We sell parts for 1:16 and 1:14 radio-controlled cars from our own web shop. We need a digital micro steering servo with metal gears, in the size the trade calls the 17 g class. Stripped teeth and burnt motors cause most of our returns.

1. Volume is 200,000 a year, at no more than 4.50 dollars each ex works, tested, without a horn.
2. The body between the mounting points is at most 31 mm long and 15 mm wide. The whole servo is at most 41 mm long, 38 mm high to the tip of its output, and 26 g.
3. It mounts with two M2 screws, 33 mm apart on its long centre line. The output axis stands on that line, 9.8 mm inside one screw.
4. The output takes a 44-tooth horn, 5.9 mm across, held by an M2.5 screw. It turns 90 degrees each way from neutral.
5. At 6 V it gives 0.177 N m (1.8 kg on a 10 mm horn), and turns 60 degrees in 0.20 s against 0.08 N m.
6. Free play at the horn is at most 2 degrees.
7. It runs on 4.8 to 6 V from a receiver's three-pin 2.54 mm header, supply in the middle. Pulses centre on 1520 microseconds and repeat at up to 333 Hz.
8. When the steering jams with the stick held over, in air of 40 °C, nothing may strip or burn, even at the end of travel.
9. It is used dry, on dusty tracks.
10. It ships in a padded bag. A 1 m drop in that bag must not crack it.
11. Our repair desk must be able to change the gears with a screwdriver, without soldering.
12. The product page shows the gears, so deliver the layout opened, with the removed parts lying beside the servo.

---

**What the steering asks of a small motor**

1. *Loads.* The rated load is 0.177 N m with a 17.7 N side pull on the horn. A jam is worse, because the servo then works against its own stall torque. I size teeth and stops for that.

2. *Motor and ratio.* A stock N20 motor (12 x 10 x 15 mm) gives 15,000 rpm free and 2.8 mN m at stall. I choose 205.6 to 1.
   - Stall: 2.8 mN m x 205.6 x 0.65 for the train, less 9 % in the electronics and 0.02 N m in the bushes, is about 0.32 N m.
   - Free speed: 15,000 / 205.6 = 73 rpm, or 438 degrees/s. Against 0.08 N m and the 0.02 N m of friction it is 438 x (1 - 0.10/0.34) = 309 degrees/s.
   - At 120 to 1 the servo would stall at about 0.18 N m, hardly above its rating. At 300 to 1 it would reach only 300 degrees/s unloaded, and miss the speed under load.

**Four reductions in a 28 mm body**

3. *Four stages.* Three would need 5.9 to 1 each. A last wheel of 53 teeth at module 0.4 is over 21 mm across, and the body may be 15 mm wide.

4. *Two shared axes.* With one axis per gear, the centres alone add up to 27.7 mm. With the output wheel's radius, half the motor and two walls that makes 41 mm, against 31 allowed. So gears 1 and 3 run on one fixed pin, and gear 2 runs free on the output shaft, 7.0 mm away. The motor stands upright, 6.7 mm beyond the pin, so every stage is a plain spur pair.

5. *Teeth.* The pairs are 10:58, 11:45, 10:30 and 9:26, at modules 0.2, 0.25, 0.35 and 0.4, because the force grows toward the output. The first wheel, 11.74 mm across, passes the output shaft with 0.24 mm to spare.

**Teeth that survive a jam**

6. *Metals.* At stall the last mesh carries 0.32 N m / 5.2 mm = 62 N. With a form factor of 0.3, 62 / (2.75 x 0.4 x 0.3) gives about 190 MPa. Nylon teeth would strip, while half-hard C360 brass yields only near 310 MPa; its fatigue from repeated jams is to be tested. The pinions turn more often than the wheels they drive, so those of gears 1 to 3 are hardened 42CrMo4. The motor's pinion sees under 3 N and is brass.

7. *Wheel and pinion apart.* In gears 1 to 3 the wheel is pressed on its pinion's stub. The tool can then pass right through the wheel, and each half gets its own metal. The press is 0.02 mm on wheel 1 and 0.03 mm on the brass wheels, which carry more torque.

**Holding the horn true**

8. *Bearings.* The output runs in a 6 mm bronze bush in the top cover and a 1.2 mm sintered bush in the deck, nearly 11 mm apart. At rated load the upper bush carries (36 N x 8.1 + 17.7 N x 15.6) / 10.9 = 52 N, or 6 MPa over its 1.5 mm of contact. A ball bearing would fit the height allowed, but it adds cost that this pressure does not justify. A push on the horn goes through the shaft's shoulder into the deck, past gear 2 and the sensor.

9. *Play.* Play in the last stages is felt most, so their teeth are thinned by only 0.03 module. The last mesh then gives 0.024 / 5.2 rad = 0.26 degrees. The 0.03 mm running fits and the earlier meshes add the rest.

10. *Stops.* A block on the output gear's face meets a lug in the top cover at 95 degrees, before the sensor's track ends at 110. A 0.8 mm steel pin in its place would press at stall with 0.32 N m / 4 mm = 80 N on 0.8 x 0.9 mm, or 111 MPa, and moist glass-filled nylon bears only about 100. The block has flat flanks from 3.6 to 5.0 mm off the axis, so 0.32 N m / 4.3 mm = 74 N falls on 1.4 x 1.0 mm, or 53 MPa. That is why the cover is glass-filled. The lug also grips the output bush, so the block is only 1.65 mm wide and leaves the lug 151 degrees of the bush's rim. With a 2.92 mm block and stops at 100 degrees it would keep 126, too little to hold the bush surely.

**A motor that may be blocked**

11. *Sensor.* A potentiometer costs less than a magnetic encoder. Its floating rotor grips two flats on the shaft without play and bears no side load.

12. *Stall guard.* If more than 40 % drive turns the output by less than 1 degree in 2 s, the controller drops to 40 %. Winding heat falls from 4.8 W to 4.8 x 0.4² = 0.77 W. The resettable fuse only guards against shorts, since a stalled motor's 0.8 A may not open it.

**A case that opens without a soldering iron**

13. *Three mouldings.* The middle case carries motor, sensor and the lower ends of all three axes in one piece, so their spacing there comes from one mould. The motor's bush alone locates it; the pocket stays at least 0.1 mm clear of the can. Four screws from below reach the top cover. The bottom cover also grips the middle case by a snug lap, so it stays on while the gears are out.

14. *Board and lead.* The board lies under the motor, soldered straight to the motor's tags and the sensor's pins. Two foam strips, squeezed from 1.0 to 0.7 mm, press it and the motor upward. A grommet grips the three wires at the end wall. The lead is bought 200 mm long, enough to reach a receiver amidships in a 1:14 car; the model shows it short.

**Making 200,000 a year**

- Middle case and bottom cover: moulded PA6. Top cover: moulded PA6-GF30. Their main walls have 0.5 degrees of draft.
- Grommet: moulded TPE.
- Wheel 1: blanked from stainless 430, reamed, teeth broached.
- Wheels 2 and 3: turned brass, reamed, broached.
- Pinions 1 and 2: metal injection moulded, hardened, ground.
- Pinion 3: turned, hobbed, hardened, ground. Its stub is thinner than the tooth roots, so the hob runs out free.
- Motor pinion: cut from drawn brass pinion wire.
- Output gear: turned brass with a ring on its face, wheel hobbed, ring milled away but for the stop block, spline rotary-broached.
- Output shaft and gear pin: headed, hardened, ground.
- Output bush: turned phosphor bronze.
- Label, insulator and foam strips: die-cut.
- Board: etched, placed and reflowed.
- Bought: motor, potentiometer, deck bush, screws, lead and plug.

**Assembly and repair**

1. Press the wheels on their pinions, the brass pinion on the motor, and the shaft into the output gear. Stick the insulator on the motor's end.
2. Press the deck bush and gear pin in from above; push sensor and motor in from below.
3. Fit the board with its lead and grommet, and solder tags and pins from the open underside.
4. Push on the bottom cover with its foam.
5. Grease and drop on gears 1, 2 and 3, then the output at neutral with the sensor centred.
6. Add the label, then the top cover with its bush, and drive four screws.

For repair, four screws free the top cover and the gears lift off in reverse order.

**Check against the brief**

1. Cost: not costed. The stock motor, plain bushes, moulded pinions and blanked wheel serve it. Quotes must show 4.50 dollars or less, tested, before release.
2. Size and mass: met. The body is 28.2 mm long, 29.1 over the grommet, and 13.4 wide (limits 31 and 15); overall it is 37 long and 33.8 high (41 and 38). Mass is 23 g closed (26).
3. Mounting: met. The 2.2 mm holes are 33 mm apart, and the output is 16.5 - 6.7 = 9.8 mm inside one.
4. Horn and travel: met. The spline has 44 teeth on 5.9 mm, the thread is M2.5, and the stops stand at 95 degrees, beyond the 90 asked.
5. Torque and speed: to be tested; the estimates are 0.32 N m at stall and 0.19 s, against 0.20 s allowed. If it proves slower, the ratio must come down, for the torque has room.
6. Play: estimated at 1 to 1.5 degrees; to be tested.
7. Supply and signal: plug met (three ways at 2.54 mm, supply in the middle); control to be tested.
8. Jam: to be tested, including the guard's settings. At the end stop the lug carries 53 MPa, about half of what moist glass-filled nylon bears.
9. Dust: the seams overlap only in part, and nothing seals the output; to be tested. If dust gets in, the output needs a sealing ring and the seams a full lap, which the model lacks.
10. Drop: to be tested.
11. Repair: met for all gears but the motor's pinion, and not met for that one. It is pressed on and can only be changed together with the motor, and that takes soldering, so I need your answer before release: can your repair desk accept this for that one gear? If not, the motor must plug into the board; such contacts have yet to be worked out, and the model has none. The output must go back the way it came out, for its flats also fit the sensor half a turn off.
12. Opened layout: met. The top cover, its bush and the screws lie beside the servo.

Weak spots that stay open:
- Rated torque is a short-time rating: lifting it puts 0.42² x 7.5 = 1.3 W into the winding. How long it bears that in air of 40 °C must be worked out.
- With the top cover off, the output has no stops and the train must not be loaded; the repair sheet must say so.
- The first mesh needs its seats 6.65 to 6.79 mm apart, so moulding scatter may bring them only 0.05 mm closer. The first mouldings must be measured for it.

design.py (build123d, millimetres) builds the pieces and their assembly, and ends with product, the parts list, where each made piece names the folder of its shop programs. Its other words: bodies: what moves as one, the first standing still; joins: how the copies of a body hold; joints: a tree, each at 0 in the pose drawn; couples: gears, screws, belts and cables; cables: drawn only; order: each copy with the way it comes from, and how far; show: about six seconds of the product at work; beside: lies by the product; yearly: how many are made in a year; spec: the ratings, loads, sizes and flows of such a product; drives: what moves each axis; tools: tool points with their payload. Part 1 of 2:

FILE: design.py
"""Digital metal-gear servo of the 17 g class, opened: the top cover and its screws lie on the bench behind it."""

from math import acos, asin, atan, cos, degrees, pi, radians, sin, tan
from typing import NamedTuple

from build123d import *


# Case: three mouldings. Length and width hold at the deck.
CASE_L, CASE_W, CASE_H, CORNER_R = 28, 13, 30, 0.7
SEAM_Z, DECK_Z = 6.2, 19.2
DRAFT = 0.5
WALL = 1.0
DECK_T = 1.6
SKIRT_T, SKIRT_H = 0.5, 0.8  # the middle case laps over the bottom cover's four lips
LIP_END_X, LIP_END_Y = 9.8, 2.9  # the lips stop short of the corners, which butt with their whole wall
SCREW_X, SCREW_Y, SCREW_HOLE = 12.35, 4.8, 1.75
COLUMN_R = 1.65  # round each screw
OPEN_END_X = 9  # the motor's seat ends here; its two screws stand free in the corners
HEAD_RECESS, HEAD_RECESS_H, HEAD_RECESS_R = 3.4, 0.8, 1.6
LEDGE_T = 0.8  # the floor steps up over each recess
FOOT_CHAMFER = 0.2
DOWEL_D, DOWEL_BORE, DOWEL_H = 2.4, 1.6, 1.3
RIB_INSET, RIB_T, RIB_H, RIB_R = 0.55, 0.65, 0.5, 0.25
RIB_END_X, RIB_END_Y, RIB_GAP, SILL_H = 9.7, 2.3, 3.3, 0.1  # the long ribs drop to a sill for the first wheel
DISH_D, DISH_DEPTH = 10, 0.6
PLINTH_L, PLINTH_W, PLINTH_H, PLINTH_R = 7, 8.6, 0.3, 1.5  # under the second wheel
PAD_D, PAD_H = 2.6, 0.15  # thrust pad under the first gear
REST_D, REST_CUT = 6, 0.8  # boss on which the second gear rests, cut back for the first wheel
SEAT_WALL, CORING_Y, INNER_R = 0.8, 2.0, 0.3
LABEL_L, LABEL_H, LABEL_T, LABEL_R = 27.5, 12.4, 0.1, 0.2
LABEL_Z = 12.8
LEAD_IN, THIN_LEAD_IN = 0.3, 0.2  # the smaller one stands on both parts of a fit whose walls are thin

# Fits, on diameter
PRESS = 0.02  # ground steel in a reamed bore
WHEEL_PRESS = 0.03  # the brass wheels, which carry the stall torque on their stubs
SHAFT_PRESS = 0.015  # on the motor's shaft
LAP_PRESS = 0.03  # the case's halves
SEAT_PRESS = 0.1  # crush ribs in nylon
BUSH_PRESS, DECK_BUSH_PRESS = 0.08, 0.05  # bronze in nylon
PIN_PRESS = 0.01  # on the knurl's mean diameter; its crests bite 0.15 more
PILOT_PRESS = 0.02  # the motor's bush in the deck's hole, which alone locates it
MOTOR_ROOM = 0.2  # round the motor's can
KEY_PRESS = 0.02  # the sensor's plastic rotor on the flats of the output shaft
RUN = 0.03
SLIP = 0.1
END_PLAY = 0.05  # between two gears of a stack
STACK_GAP = 0.2  # where a stack of parts ends at a cover

# The three axes stand in the long centre plane. With its running fits, the first mesh turns freely and keeps a contact ratio over 1
# while its seats stand 6.65 to 6.79 apart, which covers the moulding's scatter and the nylon's swell.
OUTPUT_X, CENTRES, MOTOR_CENTRES = -6.7, 7.0, 6.7
PIN_X = OUTPUT_X + CENTRES
MOTOR_X = PIN_X + MOTOR_CENTRES


class Gear(NamedTuple):
    """Involute teeth, and the heights of their two faces above the bench."""

    module: float
    teeth: int
    shift: float
    low: float
    high: float
    thinning: float = 0.06  # of a module, for backlash
    pressure_angle: float = 20

    @property
    def tip_d(self):
        return self.module * (self.teeth + 2 + 2 * self.shift)

    @property
    def root_d(self):
        return self.module * (self.teeth - 2.5 + 2 * self.shift)

    @property
    def width(self):
        return self.high - self.low

    @property
    def backlash(self):
        return self.thinning * self.module


# Four spur stages, 205.6 to 1. The last two are cut close, for their backlash is felt at the horn.
CLOSE = 0.03
FIRST_WHEEL = Gear(0.2, 58, -0.65, 19.4, 20.2)
SECOND_WHEEL = Gear(0.25, 45, -0.2, 20.9, 22.1)
THIRD_WHEEL = Gear(0.35, 30, -0.15, 22.3, 24.0, CLOSE)
OUTPUT_WHEEL = Gear(0.4, 26, -0.15, 24.8, 27.8, CLOSE)
MOTOR_PINION = Gear(FIRST_WHEEL.module, 10, 0.2, 18.6, 20.6)
FIRST_PINION = Gear(SECOND_WHEEL.module, 11, 0.2, FIRST_WHEEL.high, THIRD_WHEEL.low - END_PLAY)
SECOND_PINION = Gear(THIRD_WHEEL.module, 10, 0.15, SECOND_WHEEL.high, OUTPUT_WHEEL.low - 2 * END_PLAY, CLOSE)
THIRD_PINION = Gear(OUTPUT_WHEEL.module, 9, 0.15, THIRD_WHEEL.high, 27.9, CLOSE)
SPLINE = Gear(0.13, 44, -0.3, 30.3, 33.8, pressure_angle=30)  # takes a 44-tooth servo horn; it runs out in the middle of the neck
SMALL_SEAT, LARGE_SEAT = 2.1, 2.6  # the wheels' bores; each pinion's stub stays under its roots, grinding stock and all
SMALL_STUB, LARGE_STUB = SMALL_SEAT + PRESS, LARGE_SEAT + WHEEL_PRESS
SECOND_BEVEL, THIRD_BEVEL, PINION_BEVEL = (1.0, 0.1), (0.3, 0.15), (0.3, 0.2)  # turned on the teeth's upper ends: width and drop
EDGE = 0.1
PIN_BORE, PIN_L, PIN_TOP, PIN_CHAMFER, PIN_NOSE_R = 1.2, 11.5, 29.4, 0.15, 0.3
PIN_D = PIN_BORE - RUN
PIN_KNURL_L = 1.3  # on the foot that stands in the deck
PINION_SINK = 0.25

# Output gear
TOOTH_CHAMFER, SPLINE_CHAMFER = 0.25, 0.35
SHOULDER_D, SHOULDER_H = 6.6, 0.2
BUSH_BORE = 6
JOURNAL_D = BUSH_BORE - RUN
NECK_D, NECK_R = 5.2, 0.5
HORN_THREAD, HORN_PITCH, HORN_SINK = 2.5, 0.45, 0.1  # M2.5 horn screw
HORN_THREAD_L, HORN_DRILL_L = 4.5, 5.2
HORN_SCREW_L, HORN_HEAD_D, HORN_HEAD_H = 5, 4.5, 1.6
TRAVEL, STOP_TRAVEL = 90, 95  # degrees each way from neutral, under control and to the stops; the sensor's track ends at 110
STOP_INNER_R, STOP_OUTER_R, STOP_H = 3.6, 5, 1.3  # the stop block on the gear's face
STOP_W, STOP_TOOTH = 1.65, 11.5  # width over its outer corners; it stands over two teeth that never mesh, and leaves the lug wide enough to grip the bush
STOP_ANGLE = STOP_TOOTH * 360 / OUTPUT_WHEEL.teeth
OUTPUT_TURN = -3  # of the output gear's first tooth, at neutral

# Output shaft: pressed into the output gear, it carries the second gear, runs in the deck's bush and turns the sensor
SECOND_BORE, SHAFT_TOP, SHAFT_FLATS, SHAFT_KEY_L = 1.8, 28, 0.9, 3
SHAFT_D = SECOND_BORE - RUN
SHAFT_SEAT = SHAFT_D - PRESS
DECK_BUSH_BORE, DECK_BUSH_D, DECK_BUSH_L = 1.2, 3, 2
TAIL_D = DECK_BUSH_BORE - RUN
BOSS_D, BOSS_HOLE = 5, 1.6  # under the deck; its floor bears the bush and a push on the output

# Motor: flat-sided can of size N20
MOTOR_D, MOTOR_FLATS, MOTOR_L = 12, 10, 15
MOTOR_FACE_Z = DECK_Z - DECK_T
MOTOR_BUSH_D, MOTOR_BUSH_H, MOTOR_SHAFT_D, MOTOR_SHAFT_TOP = 4, 0.7, 1.0, 21.0
MOTOR_PINION_BORE = MOTOR_SHAFT_D - SHAFT_PRESS
MOTOR_TAIL_D, MOTOR_TAIL_H = 5, 0.6
TAG_X, TAG_W, TAG_T, TAG_L = 4.2, 1.0, 0.25, 1.3
INSULATOR_T = 0.1  # between the can and the board
SEAT_H = 3.4  # motor and sensor sit in their seats over this height
SEAT_Z = MOTOR_FACE_Z - SEAT_H
CRUSH_R, CRUSH_PITCH = 0.4, 3.6  # ribs in the sensor's seat

# Position sensor: servo potentiometer with a hollow, floating rotor and three long pins
POT_D, POT_FLATS, POT_H = 11, 9.6, 4
POT_FACE_Z = DECK_Z - DECK_BUSH_L - SEAT_WALL
POT_ROTOR_D, POT_ROTOR_L, POT_FLOAT = 4, 3.2, 0.2
POT_PIN_D, POT_PIN_Y, POT_PIN_PITCH = 0.5, 4.3, 1.5
SHAFT_END_Z = POT_FACE_Z - SHAFT_KEY_L
SHAFT_FLATS_L = SHAFT_KEY_L + SEAT_WALL / 2

# Controller board
BOARD_L, BOARD_W, BOARD_T, BOARD_NOTCH_X, BOARD_NOTCH_Y, BOARD_R = 25.6, 10.8, 0.8, 10.5, 2.9, 0.6
BOARD_TOP = MOTOR_FACE_Z - MOTOR_L - INSULATOR_T
BOARD_Z = BOARD_TOP - BOARD_T
BOARD_TAIL_HOLE, TAG_HOLE, LEAD_HOLE, SENSE_HOLE = 5.4, 1.2, 0.7, 0.8
LEAD_PADS = [(-0.6, y) for y in (-1.5, 0, 1.5)]  # ground, supply, signal
SENSE_PADS = [(OUTPUT_X + k * POT_PIN_PITCH, POT_PIN_Y) for k in (-1, 0, 1)]  # ground, wiper, 3.3 V
LEG_X, LEG_Y, LEG_T, LEG_W = -0.6, 4.65, 1.25, 1.8  # two legs of the middle case bear on the board
PEG_Y, PEG_D = 4.9, 0.9  # their pegs stand in notches of its edges
CUSHION_X, CUSHION_Y, CUSHION_L, CUSHION_W, CUSHION_T, CUSHION_R = 2.8, 3.8, 13, 2.5, 1, 0.5  # two foam strips under it
STALL_TIME, STALL_TURN, HOLD_DUTY, PWM_KHZ = 2, 1, 0.4, 20  # the controller's stall guard: seconds, degrees, share of full drive, kHz

# Lead and grommet, in the end wall under the output
WIRE_D, WIRE_PITCH = 0.9, 0.95
NOTCH_W, NOTCH_H = 4.4, 2.6
GROMMET_LIP, GROMMET_FLANGE, GROMMET_NOSE = 0.5, 0.8, 0.9
GROMMET_SQUEEZE = 0.3  # the notch squeezes its waist onto the wires, which relieves their solder joints
LEAD_Z = SEAM_Z + SKIRT_H + NOTCH_H / 2
PLUG_L, PLUG_W, PLUG_T, PLUG_PITCH = 14, 7.9, 2.6, 2.54  # fits a receiver's three-pin 2.54 mm header
PLUG_KEY, PLUG_NOSE, PLUG_WIRE_WAY, PLUG_PIN_WAY, PLUG_WINDOW = 0.6, 0.5, 1.5, 0.9, (2.5, 1.2, 0.4)

# Top cover, of glass-filled nylon for its stop lug and its pin socket; heights above its rim
COVER_H = CASE_H - DECK_Z
COVER_BODY_H, GEAR_GAP = 6.2, 0.2
TOWER_D, PIN_TOWER_D = 13.2, 6.8
BULGE_L, BULGE_W = 21.4, 13.4  # the sides bulge over wheels and ribs, so that their walls fill
COLLAR_D, COLLAR_H, COLLAR_BORE = 9, 0.4, 6.3
EAR_SPAN, EAR_PITCH, EAR_W, EAR_T, EAR_R, EAR_HOLE, EAR_SLOT = 37, 33, 9, 2, 3.5, 2.2, 1.2
BUSH_D, BUSH_L = 7, 1.8
BUSH_Z = OUTPUT_WHEEL.high + SHOULDER_H + STACK_GAP - DECK_Z
CEILING_Z = OUTPUT_WHEEL.high + STACK_GAP + 2 * END_PLAY - DECK_Z  # clears the output gear when it is pulled against the bush
DOWEL_FIT = 0.05
SCREW_D, SCREW_L, SCREW_PITCH, SCREW_HEAD_D, SCREW_HEAD_H = 1.4, 23, 0.45, 2.6, 0.7
PILOT_D, PILOT_L = 1.2, 5.2

CORNERS = [(sx, sy) for sx in (-1, 1) for sy in (-1, 1)]
SCREWS = [(sx * SCREW_X, sy * SCREW_Y) for sx, sy in CORNERS]
DOWELS = [(-SCREW_X, -SCREW_Y), (SCREW_X, SCREW_Y)]
FLARE = (DECK_Z - SEAM_Z) * tan(radians(DRAFT))  # how much wider a side is at the seam than at the deck
UP = (Align.CENTER, Align.CENTER, Align.MIN)
DOWN = (Align.CENTER, Align.CENTER, Align.MAX)


def level(z):
    return Plane.XY.offset(z)


def underside(x, y, z):
    """The place of a hole that runs upward."""
    return Location((x, y, z), (180, 0, 0))


def drafted(outline, start, end):
    """The outline drawn from one height to another, narrowing by the draft as it goes."""
    way = (0, 0, 1 if end > start else -1)
    with BuildPart(mode=Mode.PRIVATE) as prism:
        extrude(level(start) * outline, abs(end - start), dir=way)
        draft(prism.faces().filter_by(Plane.XY, reverse=True), Plane((0, 0, start), z_dir=way), DRAFT)
    return prism.part


def disc(diameter, x=0.0):
    with BuildSketch(mode=Mode.PRIVATE) as outline:
        with Locations((x, 0)):
            Circle(diameter / 2)
    return outline.sketch


def rounded(length, width, radius):
    with BuildSketch(mode=Mode.PRIVATE) as outline:
        RectangleRounded(length, width, radius)
    return outline.sketch


def case_outline(grow=0.0):
    """The case seen from above, grown on every side."""
    return rounded(CASE_L + 2 * grow, CASE_W + 2 * grow, max(CORNER_R + grow, 0.2))


def room_outline(grow=0.0, columns=CORNERS):
    """The room inside the walls, between the screw columns. In a corner without a column it takes in the screw's way."""
    half_l, half_w = CASE_L / 2 - WALL + grow, CASE_W / 2 - WALL + grow
    with BuildSketch(mode=Mode.PRIVATE) as outline:
        Rectangle(2 * half_l, 2 * half_w)
        with Locations(*[(sx * (SCREW_X + COLUMN_R), sy * (SCREW_Y + COLUMN_R)) for sx, sy in columns]):
            RectangleRounded(4 * COLUMN_R - 2 * grow, 4 * COLUMN_R - 2 * grow, COLUMN_R - grow, mode=Mode.SUBTRACT)
        fillet([v for v in outline.vertices() if (abs(v.X) > half_l - INNER_R) != (abs(v.Y) > half_w - INNER_R)], INNER_R)
        for place, corner in zip(SCREWS, CORNERS):
            if corner not in columns:
                with Locations(place):
                    Circle(SCREW_HOLE / 2 + grow)
    return outline.sketch


def lower_room_outline(start_x=-CASE_L / 2):
    """The room at the seam, from start_x to the motor's end, where the can leaves no room for columns."""
    with BuildSketch(mode=Mode.PRIVATE) as outline:
        add(room_outline(FLARE, [corner for corner in CORNERS if corner[0] < 0]))
        with Locations((start_x, 0)):
            Rectangle(CASE_L, CASE_W, align=(Align.MIN, Align.CENTER), mode=Mode.INTERSECT)
    return outline.sketch


def lap_outline(grow, end_gap=0.0):
    """The cross whose four ends are the bottom cover's lips, or their rebates."""
    with BuildSketch(mode=Mode.PRIVATE) as outline:
        Rectangle(2 * (LIP_END_X + end_gap + grow), CASE_W + 2 * (FLARE - SKIRT_T + grow))
        Rectangle(CASE_L + 2 * (FLARE - SKIRT_T + grow), 2 * (LIP_END_Y + end_gap + grow))
    return outline.sketch


def flatted(diameter, flats, x=0.0):
    """A circle with two flats along x."""
    with BuildSketch(mode=Mode.PRIVATE) as outline:
        with Locations((x, 0)):
            Circle(diameter / 2)
            Rectangle(diameter + 1, flats, mode=Mode.INTERSECT)
    return outline.sketch


def motor_pocket():
    """Clear of the can all round; its flats only guide the motor in."""
    return flatted(MOTOR_D + MOTOR_ROOM + 2 * FLARE, MOTOR_FLATS + MOTOR_ROOM + 2 * FLARE, MOTOR_X)


def crush_ribs(diameter, flats, x):
    """Two ribs press on each flat of a can, and one on each end."""
    stand_off = CRUSH_R - SEAT_PRESS / 2
    with BuildSketch(mode=Mode.PRIVATE) as ribs:
        with Locations((x, 0)):
            with GridLocations(CRUSH_PITCH, flats + 2 * stand_off, 2, 2):
                Circle(CRUSH_R)
            with GridLocations(diameter + 2 * stand_off, 0, 2, 1):
                Circle(CRUSH_R)
    return ribs.sketch


def opening(place, axis_x, width):
    """A slot from a corner's hole toward an axis, where the web between them would be too thin to fill."""
    with BuildSketch(mode=Mode.PRIVATE) as outline:
        SlotCenterPoint(Vector(axis_x, 0) * 0.2 + Vector(place) * 0.8, place, width)
    return outline.sketch


def toothed(gear):
    """The outline of a gear, with a tooth on +x. Flanks run radially under the base circle."""
    alpha = radians(gear.pressure_angle)
    pitch_r = gear.module * gear.teeth / 2
    base_r, root_r, tip_r = pitch_r * cos(alpha), gear.root_d / 2, gear.tip_d / 2
    thickness = gear.module * (pi / 2 + 2 * gear.shift * tan(alpha)) - gear.backlash
    start_r = max(base_r, root_r)

    def flank(r, side, turn):
        roll = acos(min(base_r / r, 1))
        angle = turn + side * (thickness / (2 * pitch_r) + tan(alpha) - alpha - tan(roll) + roll)
        return r * cos(angle), r * sin(angle)

    step = 2 * pi / gear.teeth
    with BuildSketch(mode=Mode.PRIVATE) as outline:
        with BuildLine():
            for turn in (k * step for k in range(gear.teeth)):
                for side in (-1, 1):
                    ThreePointArc(*[flank(r, side, turn) for r in (start_r, (start_r + tip_r) / 2, tip_r)])
                    if start_r > root_r:
                        Line(flank(root_r, side, turn), flank(start_r, side, turn))
                RadiusArc(flank(tip_r, -1, turn), flank(tip_r, 1, turn), -tip_r)
                RadiusArc(flank(root_r, 1, turn), flank(root_r, -1, turn + step), -root_r)
        make_face()
    return outline.sketch


def make_middle_case():
    rib_x, rib_y = (size / 2 - RIB_INSET - RIB_T / 2 for size in (CASE_L, CASE_W))
    with BuildPart() as case:
        add(drafted(case_outline(FLARE), SEAM_Z, DECK_Z))
        # Locating ribs and two hollow dowels for the top cover
        with BuildPart() as ribs:
            with BuildSketch(level(DECK_Z)):
                for start, end in ((-RIB_END_X, PIN_X - RIB_GAP), (PIN_X + RIB_GAP, RIB_END_X)):
                    with Locations(((start + end) / 2, -rib_y), ((start + end) / 2, rib_y)):
                        SlotOverall(end - start, RIB_T)
                with GridLocations(2 * rib_x, 0, 2, 1):
                    SlotOverall(2 * RIB_END_Y, RIB_T, rotation=90)
            extrude(amount=RIB_H)
            fillet(ribs.edges().group_by(Axis.Z)[-1], RIB_R)
        with Locations((PIN_X, -rib_y, DECK_Z), (PIN_X, rib_y, DECK_Z)):
            Box(2 * (RIB_GAP + RIB_T), RIB_T, SILL_H, align=UP)
        with Locations(*[(x, y, DECK_Z) for x, y in DOWELS]):
            Cylinder(DOWEL_D / 2, DOWEL_H, align=UP)
        chamfer(case.edges().group_by(Axis.Z)[-1], THIN_LEAD_IN)
        # What the gears stand over
        with BuildSketch(level(DECK_Z)):
            add(Pos(OUTPUT_X, 0) * rounded(PLINTH_L, PLINTH_W, PLINTH_R))
            add(disc(FIRST_WHEEL.tip_d + 2 * GEAR_GAP, PIN_X), mode=Mode.SUBTRACT)
        extrude(amount=PLINTH_H)
        with BuildSketch(level(DECK_Z)):
            add(disc(REST_D, OUTPUT_X))
            with Locations((OUTPUT_X + REST_CUT, 0)):
                Rectangle(REST_D, REST_D, align=(Align.MIN, Align.CENTER), mode=Mode.SUBTRACT)
        extrude(amount=SECOND_WHEEL.low - END_PLAY - DECK_Z)
        with Locations((PIN_X, 0, DECK_Z)):
            Cylinder(PAD_D / 2, PAD_H, align=UP)
        with Locations((MOTOR_X, 0, DECK_Z)):
            Cylinder(DISH_D / 2, DISH_DEPTH, align=DOWN, mode=Mode.SUBTRACT)
        # The room under the deck, and the rebates for the bottom cover with their lead-in
        add(drafted(lower_room_outline(), SEAM_Z, SEAT_Z), mode=Mode.SUBTRACT)
        add([drafted(outline, SEAM_Z, MOTOR_FACE_Z) for outline in (motor_pocket(), lower_room_outline(OPEN_END_X))], mode=Mode.SUBTRACT)
        extrude(level(SEAM_Z) * lap_outline(0, SLIP), SKIRT_H, mode=Mode.SUBTRACT)
        extrude(level(SEAM_Z) * lap_outline(THIN_LEAD_IN, SLIP), THIN_LEAD_IN, taper=45, mode=Mode.SUBTRACT)
        # Seats for motor and sensor, with the plastic between them cored out
        extrude(level(SEAT_Z) * flatted(MOTOR_D, MOTOR_FLATS + MOTOR_ROOM + 2 * LEAD_IN, MOTOR_X), LEAD_IN, taper=45, mode=Mode.SUBTRACT)
        add(drafted(flatted(POT_D + 2 * SLIP, POT_FLATS + 2 * SLIP, OUTPUT_X), SEAT_Z, MOTOR_FACE_Z), mode=Mode.SUBTRACT)
        with BuildSketch(level(SEAT_Z + LEAD_IN)):
            add(crush_ribs(POT_D, POT_FLATS, OUTPUT_X))
        extrude(amount=SEAT_H - LEAD_IN)
        with Locations((OUTPUT_X, 0, POT_FACE_Z)):
            Cylinder(BOSS_D / 2, MOTOR_FACE_Z - POT_FACE_Z, align=UP)
        with BuildSketch(mode=Mode.PRIVATE) as coring:
            Rectangle(CENTRES + MOTOR_CENTRES, CASE_W - 2 * WALL)
            Rectangle(CASE_L, 2 * CORING_Y, mode=Mode.SUBTRACT)
            add([disc(MOTOR_D + 2 * SEAT_WALL, MOTOR_X), disc(POT_D + 2 * SEAT_WALL, OUTPUT_X)], mode=Mode.SUBTRACT)
            fillet(coring.vertices(), INNER_R)
        for pocket in coring.faces():
            add(drafted(pocket, SEAT_Z, MOTOR_FACE_Z), mode=Mode.SUBTRACT)
        # Two ribs run on below the seam as legs, with pointed pegs that locate the board
        for side in (-1, 1):
            add(drafted(Pos(LEG_X, side * LEG_Y) * rounded(LEG_T, LEG_W, INNER_R), MOTOR_FACE_Z, BOARD_TOP))
            add(drafted(Pos(LEG_X, side * (LEG_Y + LEG_W / 4)) * rounded(LEG_T, LEG_W, INNER_R), MOTOR_FACE_Z, SEAM_Z + SKIRT_H))
        with Locations((LEG_X, -PEG_Y, BOARD_TOP), (LEG_X, PEG_Y, BOARD_TOP)):
            Cylinder(PEG_D / 2, BOARD_T, align=DOWN)
        chamfer(case.edges().group_by(Axis.Z)[0], LEAD_IN)
        # The screws' ways; beside the motor a funnel leads each into the deck
        for y in (-SCREW_Y, SCREW_Y):
            add(drafted(Pos(0, y) * disc(SCREW_HOLE + 2 * FLARE, -SCREW_X), SEAM_Z, MOTOR_FACE_Z), mode=Mode.SUBTRACT)
        with BuildPart(mode=Mode.SUBTRACT):
            with Locations((SCREW_X, -SCREW_Y, MOTOR_FACE_Z), (SCREW_X, SCREW_Y, MOTOR_FACE_Z)):
                Cone(DOWEL_BORE / 2 + LEAD_IN, DOWEL_BORE / 2, THIN_LEAD_IN, align=UP)
            add(drafted(lower_room_outline(OPEN_END_X), SEAM_Z, MOTOR_FACE_Z + LEAD_IN), mode=Mode.INTERSECT)
        with Locations(*[(x, y, MOTOR_FACE_Z) for x, y in DOWELS]):
            Cylinder(DOWEL_BORE / 2, DECK_T + DOWEL_H, align=UP, mode=Mode.SUBTRACT)
        with Locations(*[(x, y, MOTOR_FACE_Z) for x, y in SCREWS if (x, y) not in DOWELS]):
            Cylinder(SCREW_HOLE / 2, DECK_T, align=UP, mode=Mode.SUBTRACT)
        # The seats of the three axes, each with its lead-in
        with Locations(underside(MOTOR_X, 0, MOTOR_FACE_Z)):
            CounterSinkHole((MOTOR_BUSH_D - PILOT_PRESS) / 2, MOTOR_BUSH_D / 2 + THIN_LEAD_IN - PILOT_PRESS / 2, DECK_T, 90)
        with Locations((PIN_X, 0, DECK_Z + PAD_H)):
            CounterSinkHole((PIN_D - PIN_PRESS) / 2, PIN_D / 2 + THIN_LEAD_IN, DECK_Z + PAD_H - PIN_TOP + PIN_L, 90)
        with Locations((OUTPUT_X, 0, DECK_Z)):
            Cylinder(DECK_BUSH_D / 2 + LEAD_IN, SECOND_WHEEL.low - DECK_Z, align=UP, mode=Mode.SUBTRACT)
            CounterSinkHole((DECK_BUSH_D - DECK_BUSH_PRESS) / 2, DECK_BUSH_D / 2 + LEAD_IN, DECK_BUSH_L, 90)
            Hole(BOSS_HOLE / 2, DECK_Z - POT_FACE_Z)
        with Locations((-CASE_L / 2, 0, SEAM_Z)):  # notch for the grommet
            Box(4 * WALL, NOTCH_W, SKIRT_H + NOTCH_H, align=UP, mode=Mode.SUBTRACT)
    return case.part


def head_recesses(grow=0.0):
    with BuildSketch(mode=Mode.PRIVATE) as outline:
        with GridLocations(CASE_L, CASE_W, 2, 2):
            RectangleRounded(2 * (HEAD_RECESS + grow), 2 * (HEAD_RECESS + grow), HEAD_RECESS_R + grow)
    return outline.sketch


def make_bottom_cover():
    lip_z = SEAM_Z + SKIRT_H
    with BuildPart() as cover:
        add(drafted(case_outline(FLARE), SEAM_Z, 0))
        extrude(head_recesses(), HEAD_RECESS_H, mode=Mode.SUBTRACT)
        chamfer(cover.faces().sort_by(Axis.Z)[0].edges(), FOOT_CHAMFER)
        # Four lips with their lead-in, and a tongue that closes the grommet's notch
        extrude(level(SEAM_Z) * lap_outline(LAP_PRESS / 2), SKIRT_H)
        chamfer(cover.faces().sort_by(Axis.Z)[-1].edges(), THIN_LEAD_IN)
        with Locations((-CASE_L / 2 - FLARE + SLIP / 2, 0, SEAM_Z)):
            Box(WALL, NOTCH_W - 2 * SLIP, SKIRT_H, align=(Align.MIN, Align.CENTER, Align.MIN))
        # The room's floor steps up over the recesses, into four ledges just under the board; the motor's screws bear on low bosses
        with BuildPart(mode=Mode.SUBTRACT) as room:
            add(drafted(lower_room_outline(), lip_z, WALL))
            extrude(head_recesses(LEDGE_T), HEAD_RECESS_H + LEDGE_T, mode=Mode.SUBTRACT)
            fillet(room.faces().sort_by(Axis.Z)[0].edges(), INNER_R)
            add(drafted(motor_pocket(), lip_z, BOARD_TOP - STACK_GAP / 2))
            with Locations((SCREW_X, -SCREW_Y, 0), (SCREW_X, SCREW_Y, 0)):
                Cylinder(COLUMN_R, BOARD_TOP - STACK_GAP, align=UP, mode=Mode.SUBTRACT)
        with Locations(*[underside(x, y, HEAD_RECESS_H) for x, y in SCREWS]):
            Hole(SCREW_HOLE / 2, lip_z)
    return cover.part


def top_cover_body():
    """The top cover before it is hollowed, without its ears."""
    with BuildPart(mode=Mode.PRIVATE) as body:
        add([drafted(outline, 0, COVER_BODY_H) for outline in (case_outline(), rounded(BULGE_L, BULGE_W, CORNER_R))])
        for diameter, x in ((TOWER_D, OUTPUT_X), (PIN_TOWER_D, PIN_X)):
            with BuildPart():
                add(drafted(disc(diameter, x), COVER_BODY_H, COVER_H))
                chamfer(edges().sort_by(Axis.Z)[-1], LEAD_IN)
        with Locations((OUTPUT_X, 0, COVER_H)):
            Cone(COLLAR_D / 2 + COLLAR_H, COLLAR_D / 2, COLLAR_H, align=UP)
    return body.part


def stop_groove():
    """The stop block's way round the bush: a disc less the lug whose two flanks stop the block."""
    reach = STOP_OUTER_R + GEAR_GAP
    flank = radians(STOP_TRAVEL) + asin(STOP_W / 2 / STOP_OUTER_R)
    x, y = 2 * reach * cos(flank), 2 * reach * sin(flank)
    with BuildSketch(mode=Mode.PRIVATE) as outline:
        Circle(reach)
        Polygon((0, 0), (x, y), (-2 * reach, 0), (x, -y), align=None, mode=Mode.SUBTRACT)
    return Location((OUTPUT_X, 0), OUTPUT_TURN + STOP_ANGLE) * outline.sketch


def make_top_cover():
    """Built on its rim, with a slotted mounting ear at each end."""
    pinion_top = THIRD_PINION.high + STACK_GAP
    with BuildPart() as cover:
        add(top_cover_body())
        with BuildSketch():
            RectangleRounded(EAR_SPAN, EAR_W, EAR_R)
            with GridLocations(EAR_PITCH, 0, 2, 1):
                Circle(EAR_HOLE / 2, mode=Mode.SUBTRACT)
            with GridLocations(EAR_SPAN, 0, 2, 1):
                Rectangle(EAR_SPAN - EAR_PITCH, EAR_SLOT, mode=Mode.SUBTRACT)
        extrude(amount=EAR_T)
        # The room for the train steps in over each wheel.
        add(drafted(room_outline(), 0, THIRD_WHEEL.high + 2 * GEAR_GAP - DECK_Z), mode=Mode.SUBTRACT)
        for x, gear, top in (
            (PIN_X, FIRST_WHEEL, FIRST_WHEEL.high + 2 * GEAR_GAP),
            (OUTPUT_X, SECOND_WHEEL, SECOND_WHEEL.high + 2 * GEAR_GAP),
            (PIN_X, THIRD_WHEEL, THIRD_WHEEL.high + 2 * GEAR_GAP),
            (OUTPUT_X, OUTPUT_WHEEL, DECK_Z + CEILING_Z),
            (PIN_X, THIRD_PINION, pinion_top),
        ):
            gap = GEAR_GAP + (gear.high - DECK_Z) * tan(radians(DRAFT))
            add(drafted(disc(gear.tip_d + 2 * gap, x), 0, top - DECK_Z), mode=Mode.SUBTRACT)
        with BuildSketch():  # rebate for the deck's ribs
            add(case_outline(SLIP - RIB_INSET))
            with Locations(*[(sx * (RIB_END_X + SLIP + CASE_L / 2), sy * (RIB_END_Y + SLIP + CASE_W / 2)) for sx, sy in CORNERS]):
                Rectangle(CASE_L, CASE_W, mode=Mode.SUBTRACT)
        extrude(amount=RIB_H + STACK_GAP, mode=Mode.SUBTRACT)
        # The bush's seat ends on a lip; the stop block runs in a groove beside it; the gear pin's socket is blind.
        with Locations(underside(OUTPUT_X, 0, CEILING_Z)):
            CounterSinkHole((BUSH_D - BUSH_PRESS) / 2, BUSH_D / 2 + THIN_LEAD_IN, BUSH_Z + BUSH_L - CEILING_Z, 90)
            Hole(COLLAR_BORE / 2)
        extrude(level(CEILING_Z) * stop_groove(), STOP_H, dir=(0, 0, 1), mode=Mode.SUBTRACT)
        with Locations(underside(PIN_X, 0, pinion_top - DECK_Z)):
            CounterSinkHole((PIN_D + PIN_PRESS) / 2, PIN_D / 2 + PIN_CHAMFER, PIN_TOP + STACK_GAP - pinion_top, 90)
        with Locations(*[underside(x, y, 0) for x, y in SCREWS]):
            CounterSinkHole(PILOT_D / 2, SCREW_HOLE / 2, PILOT_L, 90)
        with Locations(*[underside(x, y, 0) for x, y in DOWELS]):
            CounterSinkHole((DOWEL_D + DOWEL_FIT) / 2, DOWEL_D / 2 + THIN_LEAD_IN, DOWEL_H + STACK_GAP, 90)
        extrude(opening(DOWELS[0], OUTPUT_X, DOWEL_BORE), DOWEL_H + STACK_GAP, dir=(0, 0, 1), mode=Mode.SUBTRACT)
    return cover.part


def sleeve(bore, diameter, length, edge):
    with BuildPart(mode=Mode.PRIVATE) as bush:
        Cylinder(diameter / 2, length, align=UP)
        Hole(bore / 2)
        chamfer(bush.edges().filter_by(GeomType.CIRCLE), edge)
    return bush.part


def make_output_bush():
    """The output's upper bearing; its end takes a pull on the horn."""
    return sleeve(BUSH_BORE, BUSH_D, BUSH_L, EDGE)


def make_deck_bush():
    """The output's lower bearing; its end takes a push on the horn."""
    return sleeve(DECK_BUSH_BORE, DECK_BUSH_D, DECK_BUSH_L, END_PLAY)


def make_label():
    """Self-adhesive film, without its print."""
    with BuildPart() as label:
        with BuildSketch():
            RectangleRounded(LABEL_L, LABEL_H, LABEL_R)
        extrude(amount=LABEL_T)
    return label.part


def bevel_ring(gear, top, width, drop):
    """What the lathe takes off the upper ends of the teeth."""
    tip_r = gear.tip_d / 2
    with BuildPart(mode=Mode.PRIVATE) as ring:
        with BuildSketch(Plane.XZ):
            Polygon((tip_r - width, top), (tip_r + width, top - 2 * drop), (tip_r + width, top), align=None)
        revolve(axis=Axis.Z)
    return ring.part


def wheel(gear, bore, bevel=None):
    with BuildPart(mode=Mode.PRIVATE) as part:
        extrude(toothed(gear), gear.width, dir=(0, 0, 1))
        with Locations(level(gear.width)):
            CounterSinkHole(bore / 2, bore / 2 + EDGE, counter_sink_angle=90)
        if bevel:
            add(bevel_ring(gear, gear.width, *bevel), mode=Mode.SUBTRACT)
    return part.part


def pinion(gear, its_wheel, stub_d, bore, sink=EDGE, bevel=None):
    """A pinion standing on the stub that is pressed into its wheel."""
    top = its_wheel.width + gear.width
    with BuildPart(mode=Mode.PRIVATE) as part:
        Cylinder(stub_d / 2, its_wheel.width, align=UP)
        chamfer(part.edges().sort_by(Axis.Z)[0], EDGE)
        with BuildSketch(level(its_wheel.width)) as teeth:
            add(toothed(gear))
        extrude(teeth.sketch, gear.width)
        with Locations(level(top)):
            CounterSinkHole(bore / 2, bore / 2 + sink, counter_sink_angle=90)
        if bevel:
            add(bevel_ring(gear, top, *bevel), mode=Mode.SUBTRACT)
    return part.part


def make_motor_pinion():
    return wheel(MOTOR_PINION, MOTOR_PINION_BORE)


def make_first_wheel():
    return wheel(FIRST_WHEEL, SMALL_SEAT)


def make_first_pinion():
    return pinion(FIRST_PINION, FIRST_WHEEL, SMALL_STUB, PIN_BORE)


def make_second_wheel():
    return wheel(SECOND_WHEEL, LARGE_SEAT, SECOND_BEVEL)


def make_second_pinion():
    return pinion(SECOND_PINION, SECOND_WHEEL, LARGE_STUB, SECOND_BORE, PINION_SINK)


def make_third_wheel():
    return wheel(THIRD_WHEEL, LARGE_SEAT, THIRD_BEVEL)


def make_third_pinion():
    return pinion(THIRD_PINION, THIRD_WHEEL, LARGE_STUB, PIN_BORE, PINION_SINK, PINION_BEVEL)


def output_profile():
    """Radius and height along the output gear's turned blank, from the spline's tip down to its underside, before the neck is cut."""
    face, tip_r, spline_r = OUTPUT_WHEEL.width, OUTPUT_WHEEL.tip_d / 2, SPLINE.tip_d / 2
    neck, top = (z - OUTPUT_WHEEL.low for z in (SPLINE.low, SPLINE.high))
    return [
        (spline_r - SPLINE_CHAMFER, top), (spline_r, top - SPLINE_CHAMFER), (spline_r, neck + EDGE),
        (JOURNAL_D / 2, neck), (JOURNAL_D / 2, face + SHOULDER_H),
        (SHOULDER_D / 2, face + SHOULDER_H), (SHOULDER_D / 2 + SHOULDER_H, face),
        (tip_r - 2 * TOOTH_CHAMFER, face), (tip_r, face - TOOTH_CHAMFER), (tip_r, 0),
    ]


def stop_block():
    """What the mill leaves of a turned ring on the output gear's face. Its two flanks are radial, like the lug's."""
    flank = asin(STOP_W / 2 / STOP_OUTER_R)
    x, y = 2 * STOP_OUTER_R * cos(flank), 2 * STOP_OUTER_R * sin(flank)
    with BuildSketch(mode=Mode.PRIVATE) as outline:
        Circle(STOP_OUTER_R)
        Circle(STOP_INNER_R, mode=Mode.SUBTRACT)
        Polygon((0, 0), (x, -y), (x, y), align=None, mode=Mode.INTERSECT)
    return Rot(Z=STOP_ANGLE) * outline.sketch


def make_output_gear():
    top = SPLINE.high - OUTPUT_WHEEL.low
    tap_drill = HORN_THREAD - HORN_PITCH
    with BuildPart() as gear:
        with BuildSketch(Plane.XZ):
            Polygon((0, 0), *reversed(output_profile()), (0, top), align=None)
            with Locations((NECK_D / 2 + NECK_R, SPLINE.low - OUTPUT_WHEEL.low)):
                Circle(NECK_R, mode=Mode.SUBTRACT)
        revolve(axis=Axis.Z)
        extrude(level(OUTPUT_WHEEL.width) * stop_block(), STOP_H, dir=(0, 0, 1))
        for teeth, runout in ((OUTPUT_WHEEL, STOP_H), (SPLINE, 0)):  # the hob runs out through the stop block
            with BuildSketch(level(teeth.low - OUTPUT_WHEEL.low)):
                Circle(teeth.tip_d / 2 + 1)
                add(toothed(teeth), mode=Mode.SUBTRACT)
            extrude(amount=teeth.width + runout, mode=Mode.SUBTRACT)
        with Locations(level(top)):
            CounterSinkHole(HORN_THREAD / 2, HORN_THREAD / 2 + HORN_SINK, HORN_THREAD_L, 90)
            Hole(tap_drill / 2, HORN_DRILL_L)
        with Locations(underside(0, 0, 0)):  # reamed seat for the output shaft
            CounterSinkHole(SHAFT_SEAT / 2, SHAFT_SEAT / 2 + THIN_LEAD_IN, top, 90)
    return gear.part


def make_output_shaft():
    """Its shoulder, at z = 0, stands on the deck's bush, so that a push on the horn passes by the second gear and the sensor."""
    end = SHAFT_END_Z - DECK_Z
    with BuildPart() as shaft:
        Cylinder(SHAFT_D / 2, SHAFT_TOP - DECK_Z, align=UP)
        Cylinder(TAIL_D / 2, -end, align=DOWN)
        rims = shaft.edges().filter_by(GeomType.CIRCLE).sort_by(Axis.Z)
        chamfer([rims[0], rims[-1]], LEAD_IN)
        with Locations(level(end)):
            with GridLocations(0, SHAFT_FLATS + TAIL_D, 1, 2):
                Box(TAIL_D, TAIL_D, SHAFT_FLATS_L, align=UP, mode=Mode.SUBTRACT)
    return shaft.part


def make_gear_pin():
    """Its foot is knurled, and drawn at the knurl's mean diameter."""
    with BuildPart() as pin:
        Cylinder(PIN_D / 2, PIN_L, align=UP)
        chamfer(pin.edges().sort_by(Axis.Z)[0], PIN_CHAMFER)
        fillet(pin.edges().sort_by(Axis.Z)[-1], PIN_NOSE_R)
    return pin.part


def make_motor_can():
    """Its front face is z = 0."""
    with BuildPart() as can:
        extrude(flatted(MOTOR_D, MOTOR_FLATS), MOTOR_L, dir=(0, 0, -1))
        chamfer(can.faces().sort_by(Axis.Z)[-1].edges(), LEAD_IN)
        with Locations((0, 0, -MOTOR_L)):
            Cylinder(MOTOR_TAIL_D / 2, MOTOR_TAIL_H, align=DOWN)
            with GridLocations(2 * TAG_X, 0, 2, 1):
                Box(TAG_T, TAG_W, TAG_L, align=DOWN)
        Cylinder(MOTOR_BUSH_D / 2, WALL, align=DOWN, mode=Mode.SUBTRACT)
        Cylinder((MOTOR_SHAFT_D + RUN) / 2, MOTOR_L, align=DOWN, mode=Mode.SUBTRACT)
    return can.part


def make_motor_bush():
    with BuildPart() as bush:
        with BuildSketch(level(-WALL)):
            Circle(MOTOR_BUSH_D / 2)
            Circle((MOTOR_SHAFT_D + RUN) / 2, mode=Mode.SUBTRACT)
        extrude(amount=WALL + MOTOR_BUSH_H)
        chamfer(bush.faces().sort_by(Axis.Z)[-1].outer_wire().edges(), EDGE)
    return bush.part


def make_motor_rotor():
    with BuildPart() as shaft:
        with Locations((0, 0, END_PLAY - MOTOR_L)):
            Cylinder(MOTOR_SHAFT_D / 2, MOTOR_SHAFT_TOP - MOTOR_FACE_Z + MOTOR_L - END_PLAY, align=UP)
        fillet(shaft.edges().sort_by(Axis.Z)[-1], 0.2)
    return shaft.part


def make_insulator():
    """Self-adhesive film on the motor's end, which keeps the can off the board's pads."""
    with BuildPart() as film:
        with BuildSketch():
            add(flatted(MOTOR_D, MOTOR_FLATS))
            Circle(BOARD_TAIL_HOLE / 2, mode=Mode.SUBTRACT)
            with GridLocations(2 * TAG_X, 0, 2, 1):
                Circle(TAG_HOLE / 2, mode=Mode.SUBTRACT)
        extrude(amount=INSULATOR_T)
    return film.part


def make_cushion():
    """Self-adhesive foam, drawn free. Squeezed by 30 %, two of them hold the board against the legs and the motor against the deck."""
    with BuildPart() as cushion:
        with BuildSketch():
            RectangleRounded(CUSHION_L, CUSHION_W, CUSHION_R)
        extrude(amount=CUSHION_T)
    return cushion.part


def make_potentiometer():
    """The face that bears on the deck's boss is z = 0."""
    with BuildPart() as body:
        extrude(flatted(POT_D, POT_FLATS), POT_H, dir=(0, 0, -1))
        chamfer(body.faces().sort_by(Axis.Z)[-1].edges(), LEAD_IN)
        Hole((POT_ROTOR_D + POT_FLOAT) / 2, POT_ROTOR_L + POT_FLOAT)
    return body.part


def make_potentiometer_rotor():
    """Its slot grips the shaft's flats without play, and it floats in its housing, so that it bears no side load."""
    with BuildPart() as rotor:
        Cylinder(POT_ROTOR_D / 2, POT_ROTOR_L, align=DOWN)
        extrude(flatted(TAIL_D, SHAFT_FLATS - KEY_PRESS), POT_ROTOR_L, dir=(0, 0, -1), mode=Mode.SUBTRACT)
        Cone(TAIL_D / 2 - THIN_LEAD_IN, TAIL_D / 2 + LEAD_IN, THIN_LEAD_IN + LEAD_IN, align=DOWN, mode=Mode.SUBTRACT)
    return rotor.part


def make_potentiometer_pin():
    """It hangs from the sensor's underside, z = 0, and ends with the motor's tags."""
    with BuildPart() as pin:
        Cylinder(POT_PIN_D / 2, POT_FACE_Z - POT_H - MOTOR_FACE_Z + MOTOR_L + TAG_L, align=DOWN)
        chamfer(pin.edges().sort_by(Axis.Z)[0], PIN_CHAMFER)
    return pin.part


def board_outline():
    with BuildSketch(mode=Mode.PRIVATE) as outline:
        Rectangle(BOARD_L, 2 * BOARD_NOTCH_Y)
        Rectangle(2 * BOARD_NOTCH_X, BOARD_W)
        fillet(outline.vertices(), BOARD_R)
        for side in (-1, 1):
            SlotCenterPoint((LEG_X, side * BOARD_W), (LEG_X, side * PEG_Y), PEG_D + SLIP, mode=Mode.SUBTRACT)
        with Locations((MOTOR_X, 0)):
            Circle(BOARD_TAIL_HOLE / 2, mode=Mode.SUBTRACT)
    return outline.sketch


def make_board():
    """The bare controller board."""
    with BuildPart() as board:
        with BuildSketch():
            add(board_outline())
            for places, hole in (([(MOTOR_X - TAG_X, 0), (MOTOR_X + TAG_X, 0)], TAG_HOLE), (LEAD_PADS, LEAD_HOLE), (SENSE_PADS, SENSE_HOLE)):
                with Locations(*places):
                    Circle(hole / 2, mode=Mode.SUBTRACT)
        extrude(amount=BOARD_T)
    return board.part


def make_grommet():
    """Built along its wires, from the inside of the wall outward; x is across the lead."""
    with BuildPart() as grommet:
        for z, length, lip in ((-GROMMET_FLANGE, GROMMET_FLANGE, GROMMET_LIP), (0, WALL, 0), (WALL, GROMMET_NOSE, GROMMET_LIP)):
            with BuildSketch(level(z)):
                RectangleRounded(NOTCH_W + GROMMET_SQUEEZE + 2 * lip, NOTCH_H + 2 * lip, 0.2 + lip)
            extrude(amount=length, taper=20 if z > 0 else 0)
        with BuildSketch(level(-GROMMET_FLANGE)):
            SlotCenterToCenter(2 * WIRE_PITCH, WIRE_D)
        extrude(amount=GROMMET_FLANGE + WALL + GROMMET_NOSE, mode=Mode.SUBTRACT)
    return grommet.part


def make_plug():
    """Three-way servo plug, lying flat; its wires enter at x = 0. Two bevels key it."""
    with BuildPart() as plug:
        Box(PLUG_L, PLUG_W, PLUG_T, align=(Align.MIN, Align.CENTER, Align.MIN))
        chamfer(plug.edges().filter_by(Axis.X).group_by(Axis.Z)[-1], PLUG_KEY)
        chamfer(plug.faces().sort_by(Axis.X)[-1].edges(), PLUG_NOSE)
        for x, size in ((0, PLUG_WIRE_WAY), (PLUG_L, PLUG_PIN_WAY)):
            with Locations((x, 0, PLUG_T / 2)):
                with GridLocations(0, PLUG_PITCH, 1, 3):
                    Box(PLUG_L / 2, size, size, mode=Mode.SUBTRACT)
        with Locations((0.6 * PLUG_L, 0, PLUG_T)):
            with GridLocations(0, PLUG_PITCH, 1, 3):
                Box(*PLUG_WINDOW, align=DOWN, mode=Mode.SUBTRACT)
    return plug.part


def pan_screw(diameter, length, head_d, head_h):
    with BuildPart(mode=Mode.PRIVATE) as screw:
        Cylinder(head_d / 2, head_h, align=UP)
        fillet(screw.edges().sort_by(Axis.Z)[-1], head_h / 2)
        Cylinder(diameter / 2, length, align=DOWN)
        chamfer(screw.edges().sort_by(Axis.Z)[0], 0.12 * diameter)
        with Locations((0, 0, head_h)):
            for turn in (0, 90):
                Box(0.55 * head_d, 0.14 * head_d, 0.6 * head_h, rotation=(0, 0, turn), align=DOWN, mode=Mode.SUBTRACT)
    return screw.part


def make_case_screw():
    return pan_screw(SCREW_D, SCREW_L, SCREW_HEAD_D, SCREW_HEAD_H)


def meshed(turn, gear, mate, toward):
    """How far the mate is turned so that its teeth fall between the gear's; it stands in the direction toward."""
    return toward + 180 - (turn - toward) * gear.teeth / mate.teeth + 180 / mate.teeth


def make_horn_screw():
    return pan_screw(HORN_THREAD, HORN_SCREW_L, HORN_HEAD_D, HORN_HEAD_H)


def lying_screw(k):
    """The place of a case screw on the bench: they lie head to tail, along the top cover."""
    lean = degrees(atan((SCREW_HEAD_D - SCREW_D) / 2 / SCREW_L))
    row = COVER_PLACE * Location((SCREW_ROW_X, SCREW_ROW_Y + k * SCREW_ROW_PITCH, SCREW_HEAD_D / 2), 180 * (k % 2))
    return row * Location((SCREW_L / 2 + LEAD_IN, 0, 0), (0, 90 - lean, 0))


def lead_wire(k, finish):
    """One of the lead's three wires, from its pad through the grommet to the plug."""
    x, y = LEAD_PADS[k + 1]
    points = [["case", [x, y, BOARD_TOP], [0, 0, 1]], ["case", [x, y, LEAD_Z - LEAD_BEND], [0, 0, 1]]]
    points += [["case", list(Vector(centre) + Vector(spread) * k), way] for centre, spread, way in LEAD_WAY]
    entry = PLUG_PLACE * Location((0, -k * PLUG_PITCH, PLUG_T / 2))
    return {"d": WIRE_D, "finish": finish, "through": [*points, ["case", list(entry.position), list(Plane(entry).x_dir)]]}


def mesh(follows, drive, pinion_gear, wheel_gear, between):
    return {"follows": follows, "drive": drive, "ratio": -wheel_gear.teeth / pinion_gear.teeth, "between": between}


def spindle(name, x, z):
    return {"name": name, "type": "hinge", "on": "case", "moves": name, "at": [x, 0, z], "axis": [0, 0, 1]}


def made(name, material, finish):
    return {name: {"folder": name.lower().replace(" ", "_"), "material": material, "finish": finish}}


def dropped_on(*copies):
    return {"put": list(copies), "from": [0, 0, 1], "travel": 22}


def pushed_up(*copies):
    return {"put": list(copies), "from": [0, 0, -1], "travel": 26}

THIRD_TURN, SECOND_TURN, FIRST_TURN = 3, 1, 3
COVER_PLACE = Location((-8.6, 15.1, 0), -8)
SCREW_ROW_X, SCREW_ROW_Y, SCREW_ROW_PITCH = -0.7, 8.0, 1.5
HORN_SCREW_PLACE = Location((-16.8, 7.1, HORN_HEAD_H), (180, 0, 0))
PLUG_PLACE = Location((-24.1, 26, 0), 114)
LEAD_BEND = 3.6
LEAD_WAY = [  # the middle wire's point, the step to its neighbour, and their direction
    ((LEAD_PADS[1][0] - LEAD_BEND, 0, LEAD_Z), (0, WIRE_PITCH, 0), [-1, 0, 0]),
    ((-CASE_L / 2 - GROMMET_NOSE, 0, LEAD_Z), (0, WIRE_PITCH, 0), [-1, 0, 0]),
    ((-18, 1.5, 7.4), (-0.3, 1.3, 0.2), [-0.8, 1, -0.8]),
    ((-23.8, 11, 3.3), (0, -0.1, 1), [-0.55, 0.85, 0.1]),
    ((-24.3, 19.7, 3.3), (1, -0.1, 0.6), [0.1, 1, -0.1]),
]

if __name__ == "__main__":
    label_y = -CASE_W / 2 - (DECK_Z - LABEL_Z) * tan(radians(DRAFT))
    output_place = Location((OUTPUT_X, 0, OUTPUT_WHEEL.low), OUTPUT_TURN)
    assembly = Compound(children=[
        Location() * make_middle_case(),  # Middle case-1
        Location() * make_bottom_cover(),  # Bottom cover-1
        Location((0, label_y, LABEL_Z), (90 - DRAFT, 0, 0)) * make_label(),  # Label-1
        *[Location((CUSHION_X, y, WALL)) * make_cushion() for y in (-CUSHION_Y, CUSHION_Y)],  # Cushion
        Location((0, 0, BOARD_Z)) * make_board(),  # Board-1
        Location((MOTOR_X, 0, BOARD_TOP)) * make_insulator(),  # Insulator-1
        Plane((WALL - CASE_L / 2 - FLARE, 0, LEAD_Z), (0, -1, 0), (-1, 0, 0)).location * make_grommet(),  # Grommet-1
        Location((MOTOR_X, 0, MOTOR_FACE_Z)) * make_motor_can(),  # Motor can-1
        Location((MOTOR_X, 0, MOTOR_FACE_Z)) * make_motor_bush(),  # Motor bush-1
        Location((MOTOR_X, 0, MOTOR_FACE_Z)) * make_motor_rotor(),  # Motor rotor-1
        Location((MOTOR_X, 0, MOTOR_PINION.high), meshed(FIRST_TURN, FIRST_WHEEL, MOTOR_PINION, 0)) * Rot(X=180) * make_motor_pinion(),  # Motor pinion-1
        Location((OUTPUT_X, 0, POT_FACE_Z)) * make_potentiometer(),  # Potentiometer-1
        Location((OUTPUT_X, 0, POT_FACE_Z - POT_FLOAT / 2), OUTPUT_TURN) * make_potentiometer_rotor(),  # Potentiometer rotor-1
        *[Location((x, y, POT_FACE_Z - POT_H)) * make_potentiometer_pin() for x, y in SENSE_PADS],  # Potentiometer pin
        Location((OUTPUT_X, 0, DECK_Z - DECK_BUSH_L)) * make_deck_bush(),  # Deck bush-1
        Location((PIN_X, 0, PIN_TOP - PIN_L)) * make_gear_pin(),  # Gear pin-1
        Location((PIN_X, 0, FIRST_WHEEL.low), FIRST_TURN) * make_first_wheel(),  # First wheel-1
        Location((PIN_X, 0, FIRST_WHEEL.low), meshed(SECOND_TURN, SECOND_WHEEL, FIRST_PINION, 0)) * make_first_pinion(),  # First pinion-1
        Location((OUTPUT_X, 0, SECOND_WHEEL.low), SECOND_TURN) * make_second_wheel(),  # Second wheel-1
        Location((OUTPUT_X, 0, SECOND_WHEEL.low), meshed(THIRD_TURN, THIRD_WHEEL, SECOND_PINION, 180)) * make_second_pinion(),  # Second pinion-1
        Location((PIN_X, 0, THIRD_WHEEL.low), THIRD_TURN) * make_third_wheel(),  # Third wheel-1
        Location((PIN_X, 0, THIRD_WHEEL.low), meshed(OUTPUT_TURN, OUTPUT_WHEEL, THIRD_PINION, 0)) * make_third_pinion(),  # Third pinion-1
        output_place * make_output_gear(),  # Output gear-1
        output_place * Location((0, 0, DECK_Z - OUTPUT_WHEEL.low)) * make_output_shaft(),  # Output shaft-1
        PLUG_PLACE * make_plug(),  # Plug-1
        COVER_PLACE * make_top_cover(),  # Top cover-1
        COVER_PLACE * Location((OUTPUT_X, 0, BUSH_Z)) * make_output_bush(),  # Output bush-1
        *[lying_screw(k) * make_case_screw() for k in range(len(SCREWS))],  # Case screw
        HORN_SCREW_PLACE * make_horn_screw(),  # Horn screw-1
    ])

MOTOR = "brushed DC motor N20, rare-earth magnets, 6 V, 15000 rpm, 0.8 A and 2.8 mN m at stall"
SENSOR = "servo potentiometer 5k linear, 220 degrees of track, hollow floating rotor for a flatted 1.2 mm shaft, board pins"
CASE_SCREWS = [f"Case screw-{k + 1}" for k in range(len(SCREWS))]

product = {
    "name": "Digital metal-gear micro servo, top cover off",
    "yearly": 200000,
    "pieces": {
        **made("Middle case", "PA6", "black plastic"),
        **made("Bottom cover", "PA6", "black plastic"),
        **made("Top cover", "PA6-GF30", "black plastic"),
        **made("Label", "PET", "#2b2b2e plastic"),
        **made("Insulator", "PET", "white plastic"),
        **made("Cushion", "foam", "dark grey foam"),
        **made("Grommet", "TPE", "black rubber"),
        **made("Board", "FR4", "green plastic"),
        **made("Gear pin", "bearing steel 100Cr6", "steel"),
        **made("Motor pinion", "brass C360", "brass"),
        **made("First wheel", "stainless steel 430", "steel"),
        **made("First pinion", "alloy steel 42CrMo4", "steel"),
        **made("Second wheel", "brass C360", "brass"),
        **made("Second pinion", "alloy steel 42CrMo4", "steel"),
        **made("Third wheel", "brass C360", "brass"),
        **made("Third pinion", "alloy steel 42CrMo4", "dark grey steel"),
        **made("Output gear", "brass C360", "brass"),
        **made("Output shaft", "stainless steel 420", "steel"),
        **made("Output bush", "phosphor bronze", "bronze"),
        "Deck bush": {"bought": "oil-soaked sintered bronze bush 1.2 x 3 x 2", "material": "sintered bronze", "finish": "bronze", "grams": 0.08},
        "Motor can": {"bought": MOTOR, "material": "steel", "finish": "zinc steel", "grams": 5.8},
        "Motor bush": {"bought": MOTOR, "material": "brass", "finish": "brass", "grams": 0.1},
        "Motor rotor": {"bought": MOTOR, "material": "steel", "finish": "steel", "grams": 0.1},
        "Potentiometer": {"bought": SENSOR, "material": "PBT-GF30", "finish": "green plastic", "grams": 0.8},
        "Potentiometer rotor": {"bought": SENSOR, "material": "acetal (POM)", "finish": "white plastic", "grams": 0.06},
        "Potentiometer pin": {"bought": SENSOR, "material": "brass", "finish": "tin", "grams": 0.02},
        "Plug": {"bought": "three-way servo plug 2.54 mm, JR type, 3 A", "material": "PA6", "finish": "black plastic", "grams": 0.5},
        "Case screw": {"bought": "thread-forming pan head screw 1.4 x 23", "material": "steel", "finish": "zinc steel", "grams": 0.3,
                       "threads": [{"male": True, "d": SCREW_D, "pitch": -SCREW_PITCH, "from": [0, 0, PILOT_L - SCREW_L], "to": [0, 0, -SCREW_L]}]},
        "Horn screw": {"bought": "pan head screw M2.5 x 5, black, with locking patch", "material": "steel", "finish": "blackened steel", "grams": 0.35,
                       "threads": [{"male": True, "d": HORN_THREAD, "pitch": HORN_PITCH, "from": [0, 0, 0], "to": [0, 0, -HORN_SCREW_L]}]},
    },
    "bodies": {
        "case": ["Middle case-1"],
        "output": ["Output gear-1", "Output shaft-1", "Potentiometer rotor-1"],
        "third gear": ["Third wheel-1", "Third pinion-1"],
        "second gear": ["Second wheel-1", "Second pinion-1"],
        "first gear": ["First wheel-1", "First pinion-1"],
        "rotor": ["Motor rotor-1", "Motor pinion-1"],
    },
    "joins": [
        ["Bottom cover-1", "Middle case-1", "press"],  # only a snug lap: in use the four screws hold it
        ["Label-1", "Middle case-1", "glue"],
        ["Motor bush-1", "Middle case-1", "press"],
        ["Insulator-1", "Motor can-1", "glue"],
        ["Potentiometer-1", "Middle case-1", "press"],
        ["Board-1", "Motor can-1", "solder"],
        *[["Board-1", f"Potentiometer pin-{k + 1}", "solder"] for k in range(len(SENSE_PADS))],
        ["Cushion-1", "Bottom cover-1", "glue"],
        ["Cushion-2", "Bottom cover-1", "glue"],
        ["Deck bush-1", "Middle case-1", "press"],
        ["Gear pin-1", "Middle case-1", "press"],
        ["Motor pinion-1", "Motor rotor-1", "press"],
        ["First wheel-1", "First pinion-1", "press"],
        ["Second wheel-1", "Second pinion-1", "press"],
        ["Third wheel-1", "Third pinion-1", "press"],
        ["Output shaft-1", "Output gear-1", "press"],
        ["Potentiometer rotor-1", "Output shaft-1", "press"],
        ["Output bush-1", "Top cover-1", "press"],
    ],
    # The train bears its load only with the top cover on, whose bush and socket carry the output's journal and the pin's tip.
    "joints": [
        {**spindle("output", OUTPUT_X, OUTPUT_WHEEL.low), "range": [-TRAVEL, TRAVEL]},
        spindle("third gear", PIN_X, THIRD_WHEEL.low),
        spindle("second gear", OUTPUT_X, SECOND_WHEEL.low),
        spindle("first gear", PIN_X, FIRST_WHEEL.low),
        spindle("rotor", MOTOR_X, MOTOR_FACE_Z),
    ],
    "couples": [
        mesh("third gear", "output", THIRD_PINION, OUTPUT_WHEEL, ["Third pinion-1", "Output gear-1"]),
        mesh("second gear", "third gear", SECOND_PINION, THIRD_WHEEL, ["Second pinion-1", "Third wheel-1"]),
        mesh("first gear", "second gear", FIRST_PINION, SECOND_WHEEL, ["First pinion-1", "Second wheel-1"]),
        mesh("rotor", "first gear", MOTOR_PINION, FIRST_WHEEL, ["Motor pinion-1", "First wheel-1"]),
    ],
    # Peak: 2.8 mN m x 205.6 x 0.65 for the greased train, less 9 % lost in bridge, fuse and lead and 0.02 N m in the bushes; 0.25 N m at 4.8 V.
    "drives": [{"joint": "output", "by": ["Motor can-1", "Motor rotor-1"], "rated": 0.177, "peak": 0.32, "speed": 300}],
    # The 1.8 kg pull sideways on a horn of 10 mm, which is not sold with the servo
    "tools": [{"on": "Output gear-1", "at": [OUTPUT_X, 0, SPLINE.high], "payload_kg": 1.8}],
    # Supply: 4.8 to 6 V, 0.8 A at stall, from the receiver by the plug and the red and brown wires to J1 and fuse F1. Pulling the plug stops the drive.
    # 3.3 V, 5 mA: regulator U3 feeds controller U1, the logic of bridge U2 and the potentiometer.
    # Motor: bridge U2 (DRV8837, 1.8 A), by tracks under the board to its two tags, which are soldered in. It brakes by shorting the motor.
    # Heat: lifting the rated load takes 0.42 A and puts 1.3 W into the winding; holding it, 0.24 A and 0.4 W at most.
    # Stall: when a drive over HOLD_DUTY turns the output by less than STALL_TURN in STALL_TIME, U1 cuts it back to that duty, which still holds
    # the rated load, until the output turns or the command reverses the drive. The bridge chops at PWM_KHZ and shorts the motor between pulses.
    # F1 is a resettable PTC. It passes 0.5 A for good when cool, and guards the lead against a short in the board or the motor.
    # Potentiometer: its three pins are soldered into RV1; the wiper goes through R3 and C5 to U1's converter.
    # Command: pulses about 1520 us, up to 333 Hz, by the orange wire and R1 to U1's timer gate.
    # Lead: bought 200 mm long, drawn short.
    "cables": [lead_wire(-1, "brown plastic"), lead_wire(0, "red plastic"), lead_wire(1, "orange plastic")],
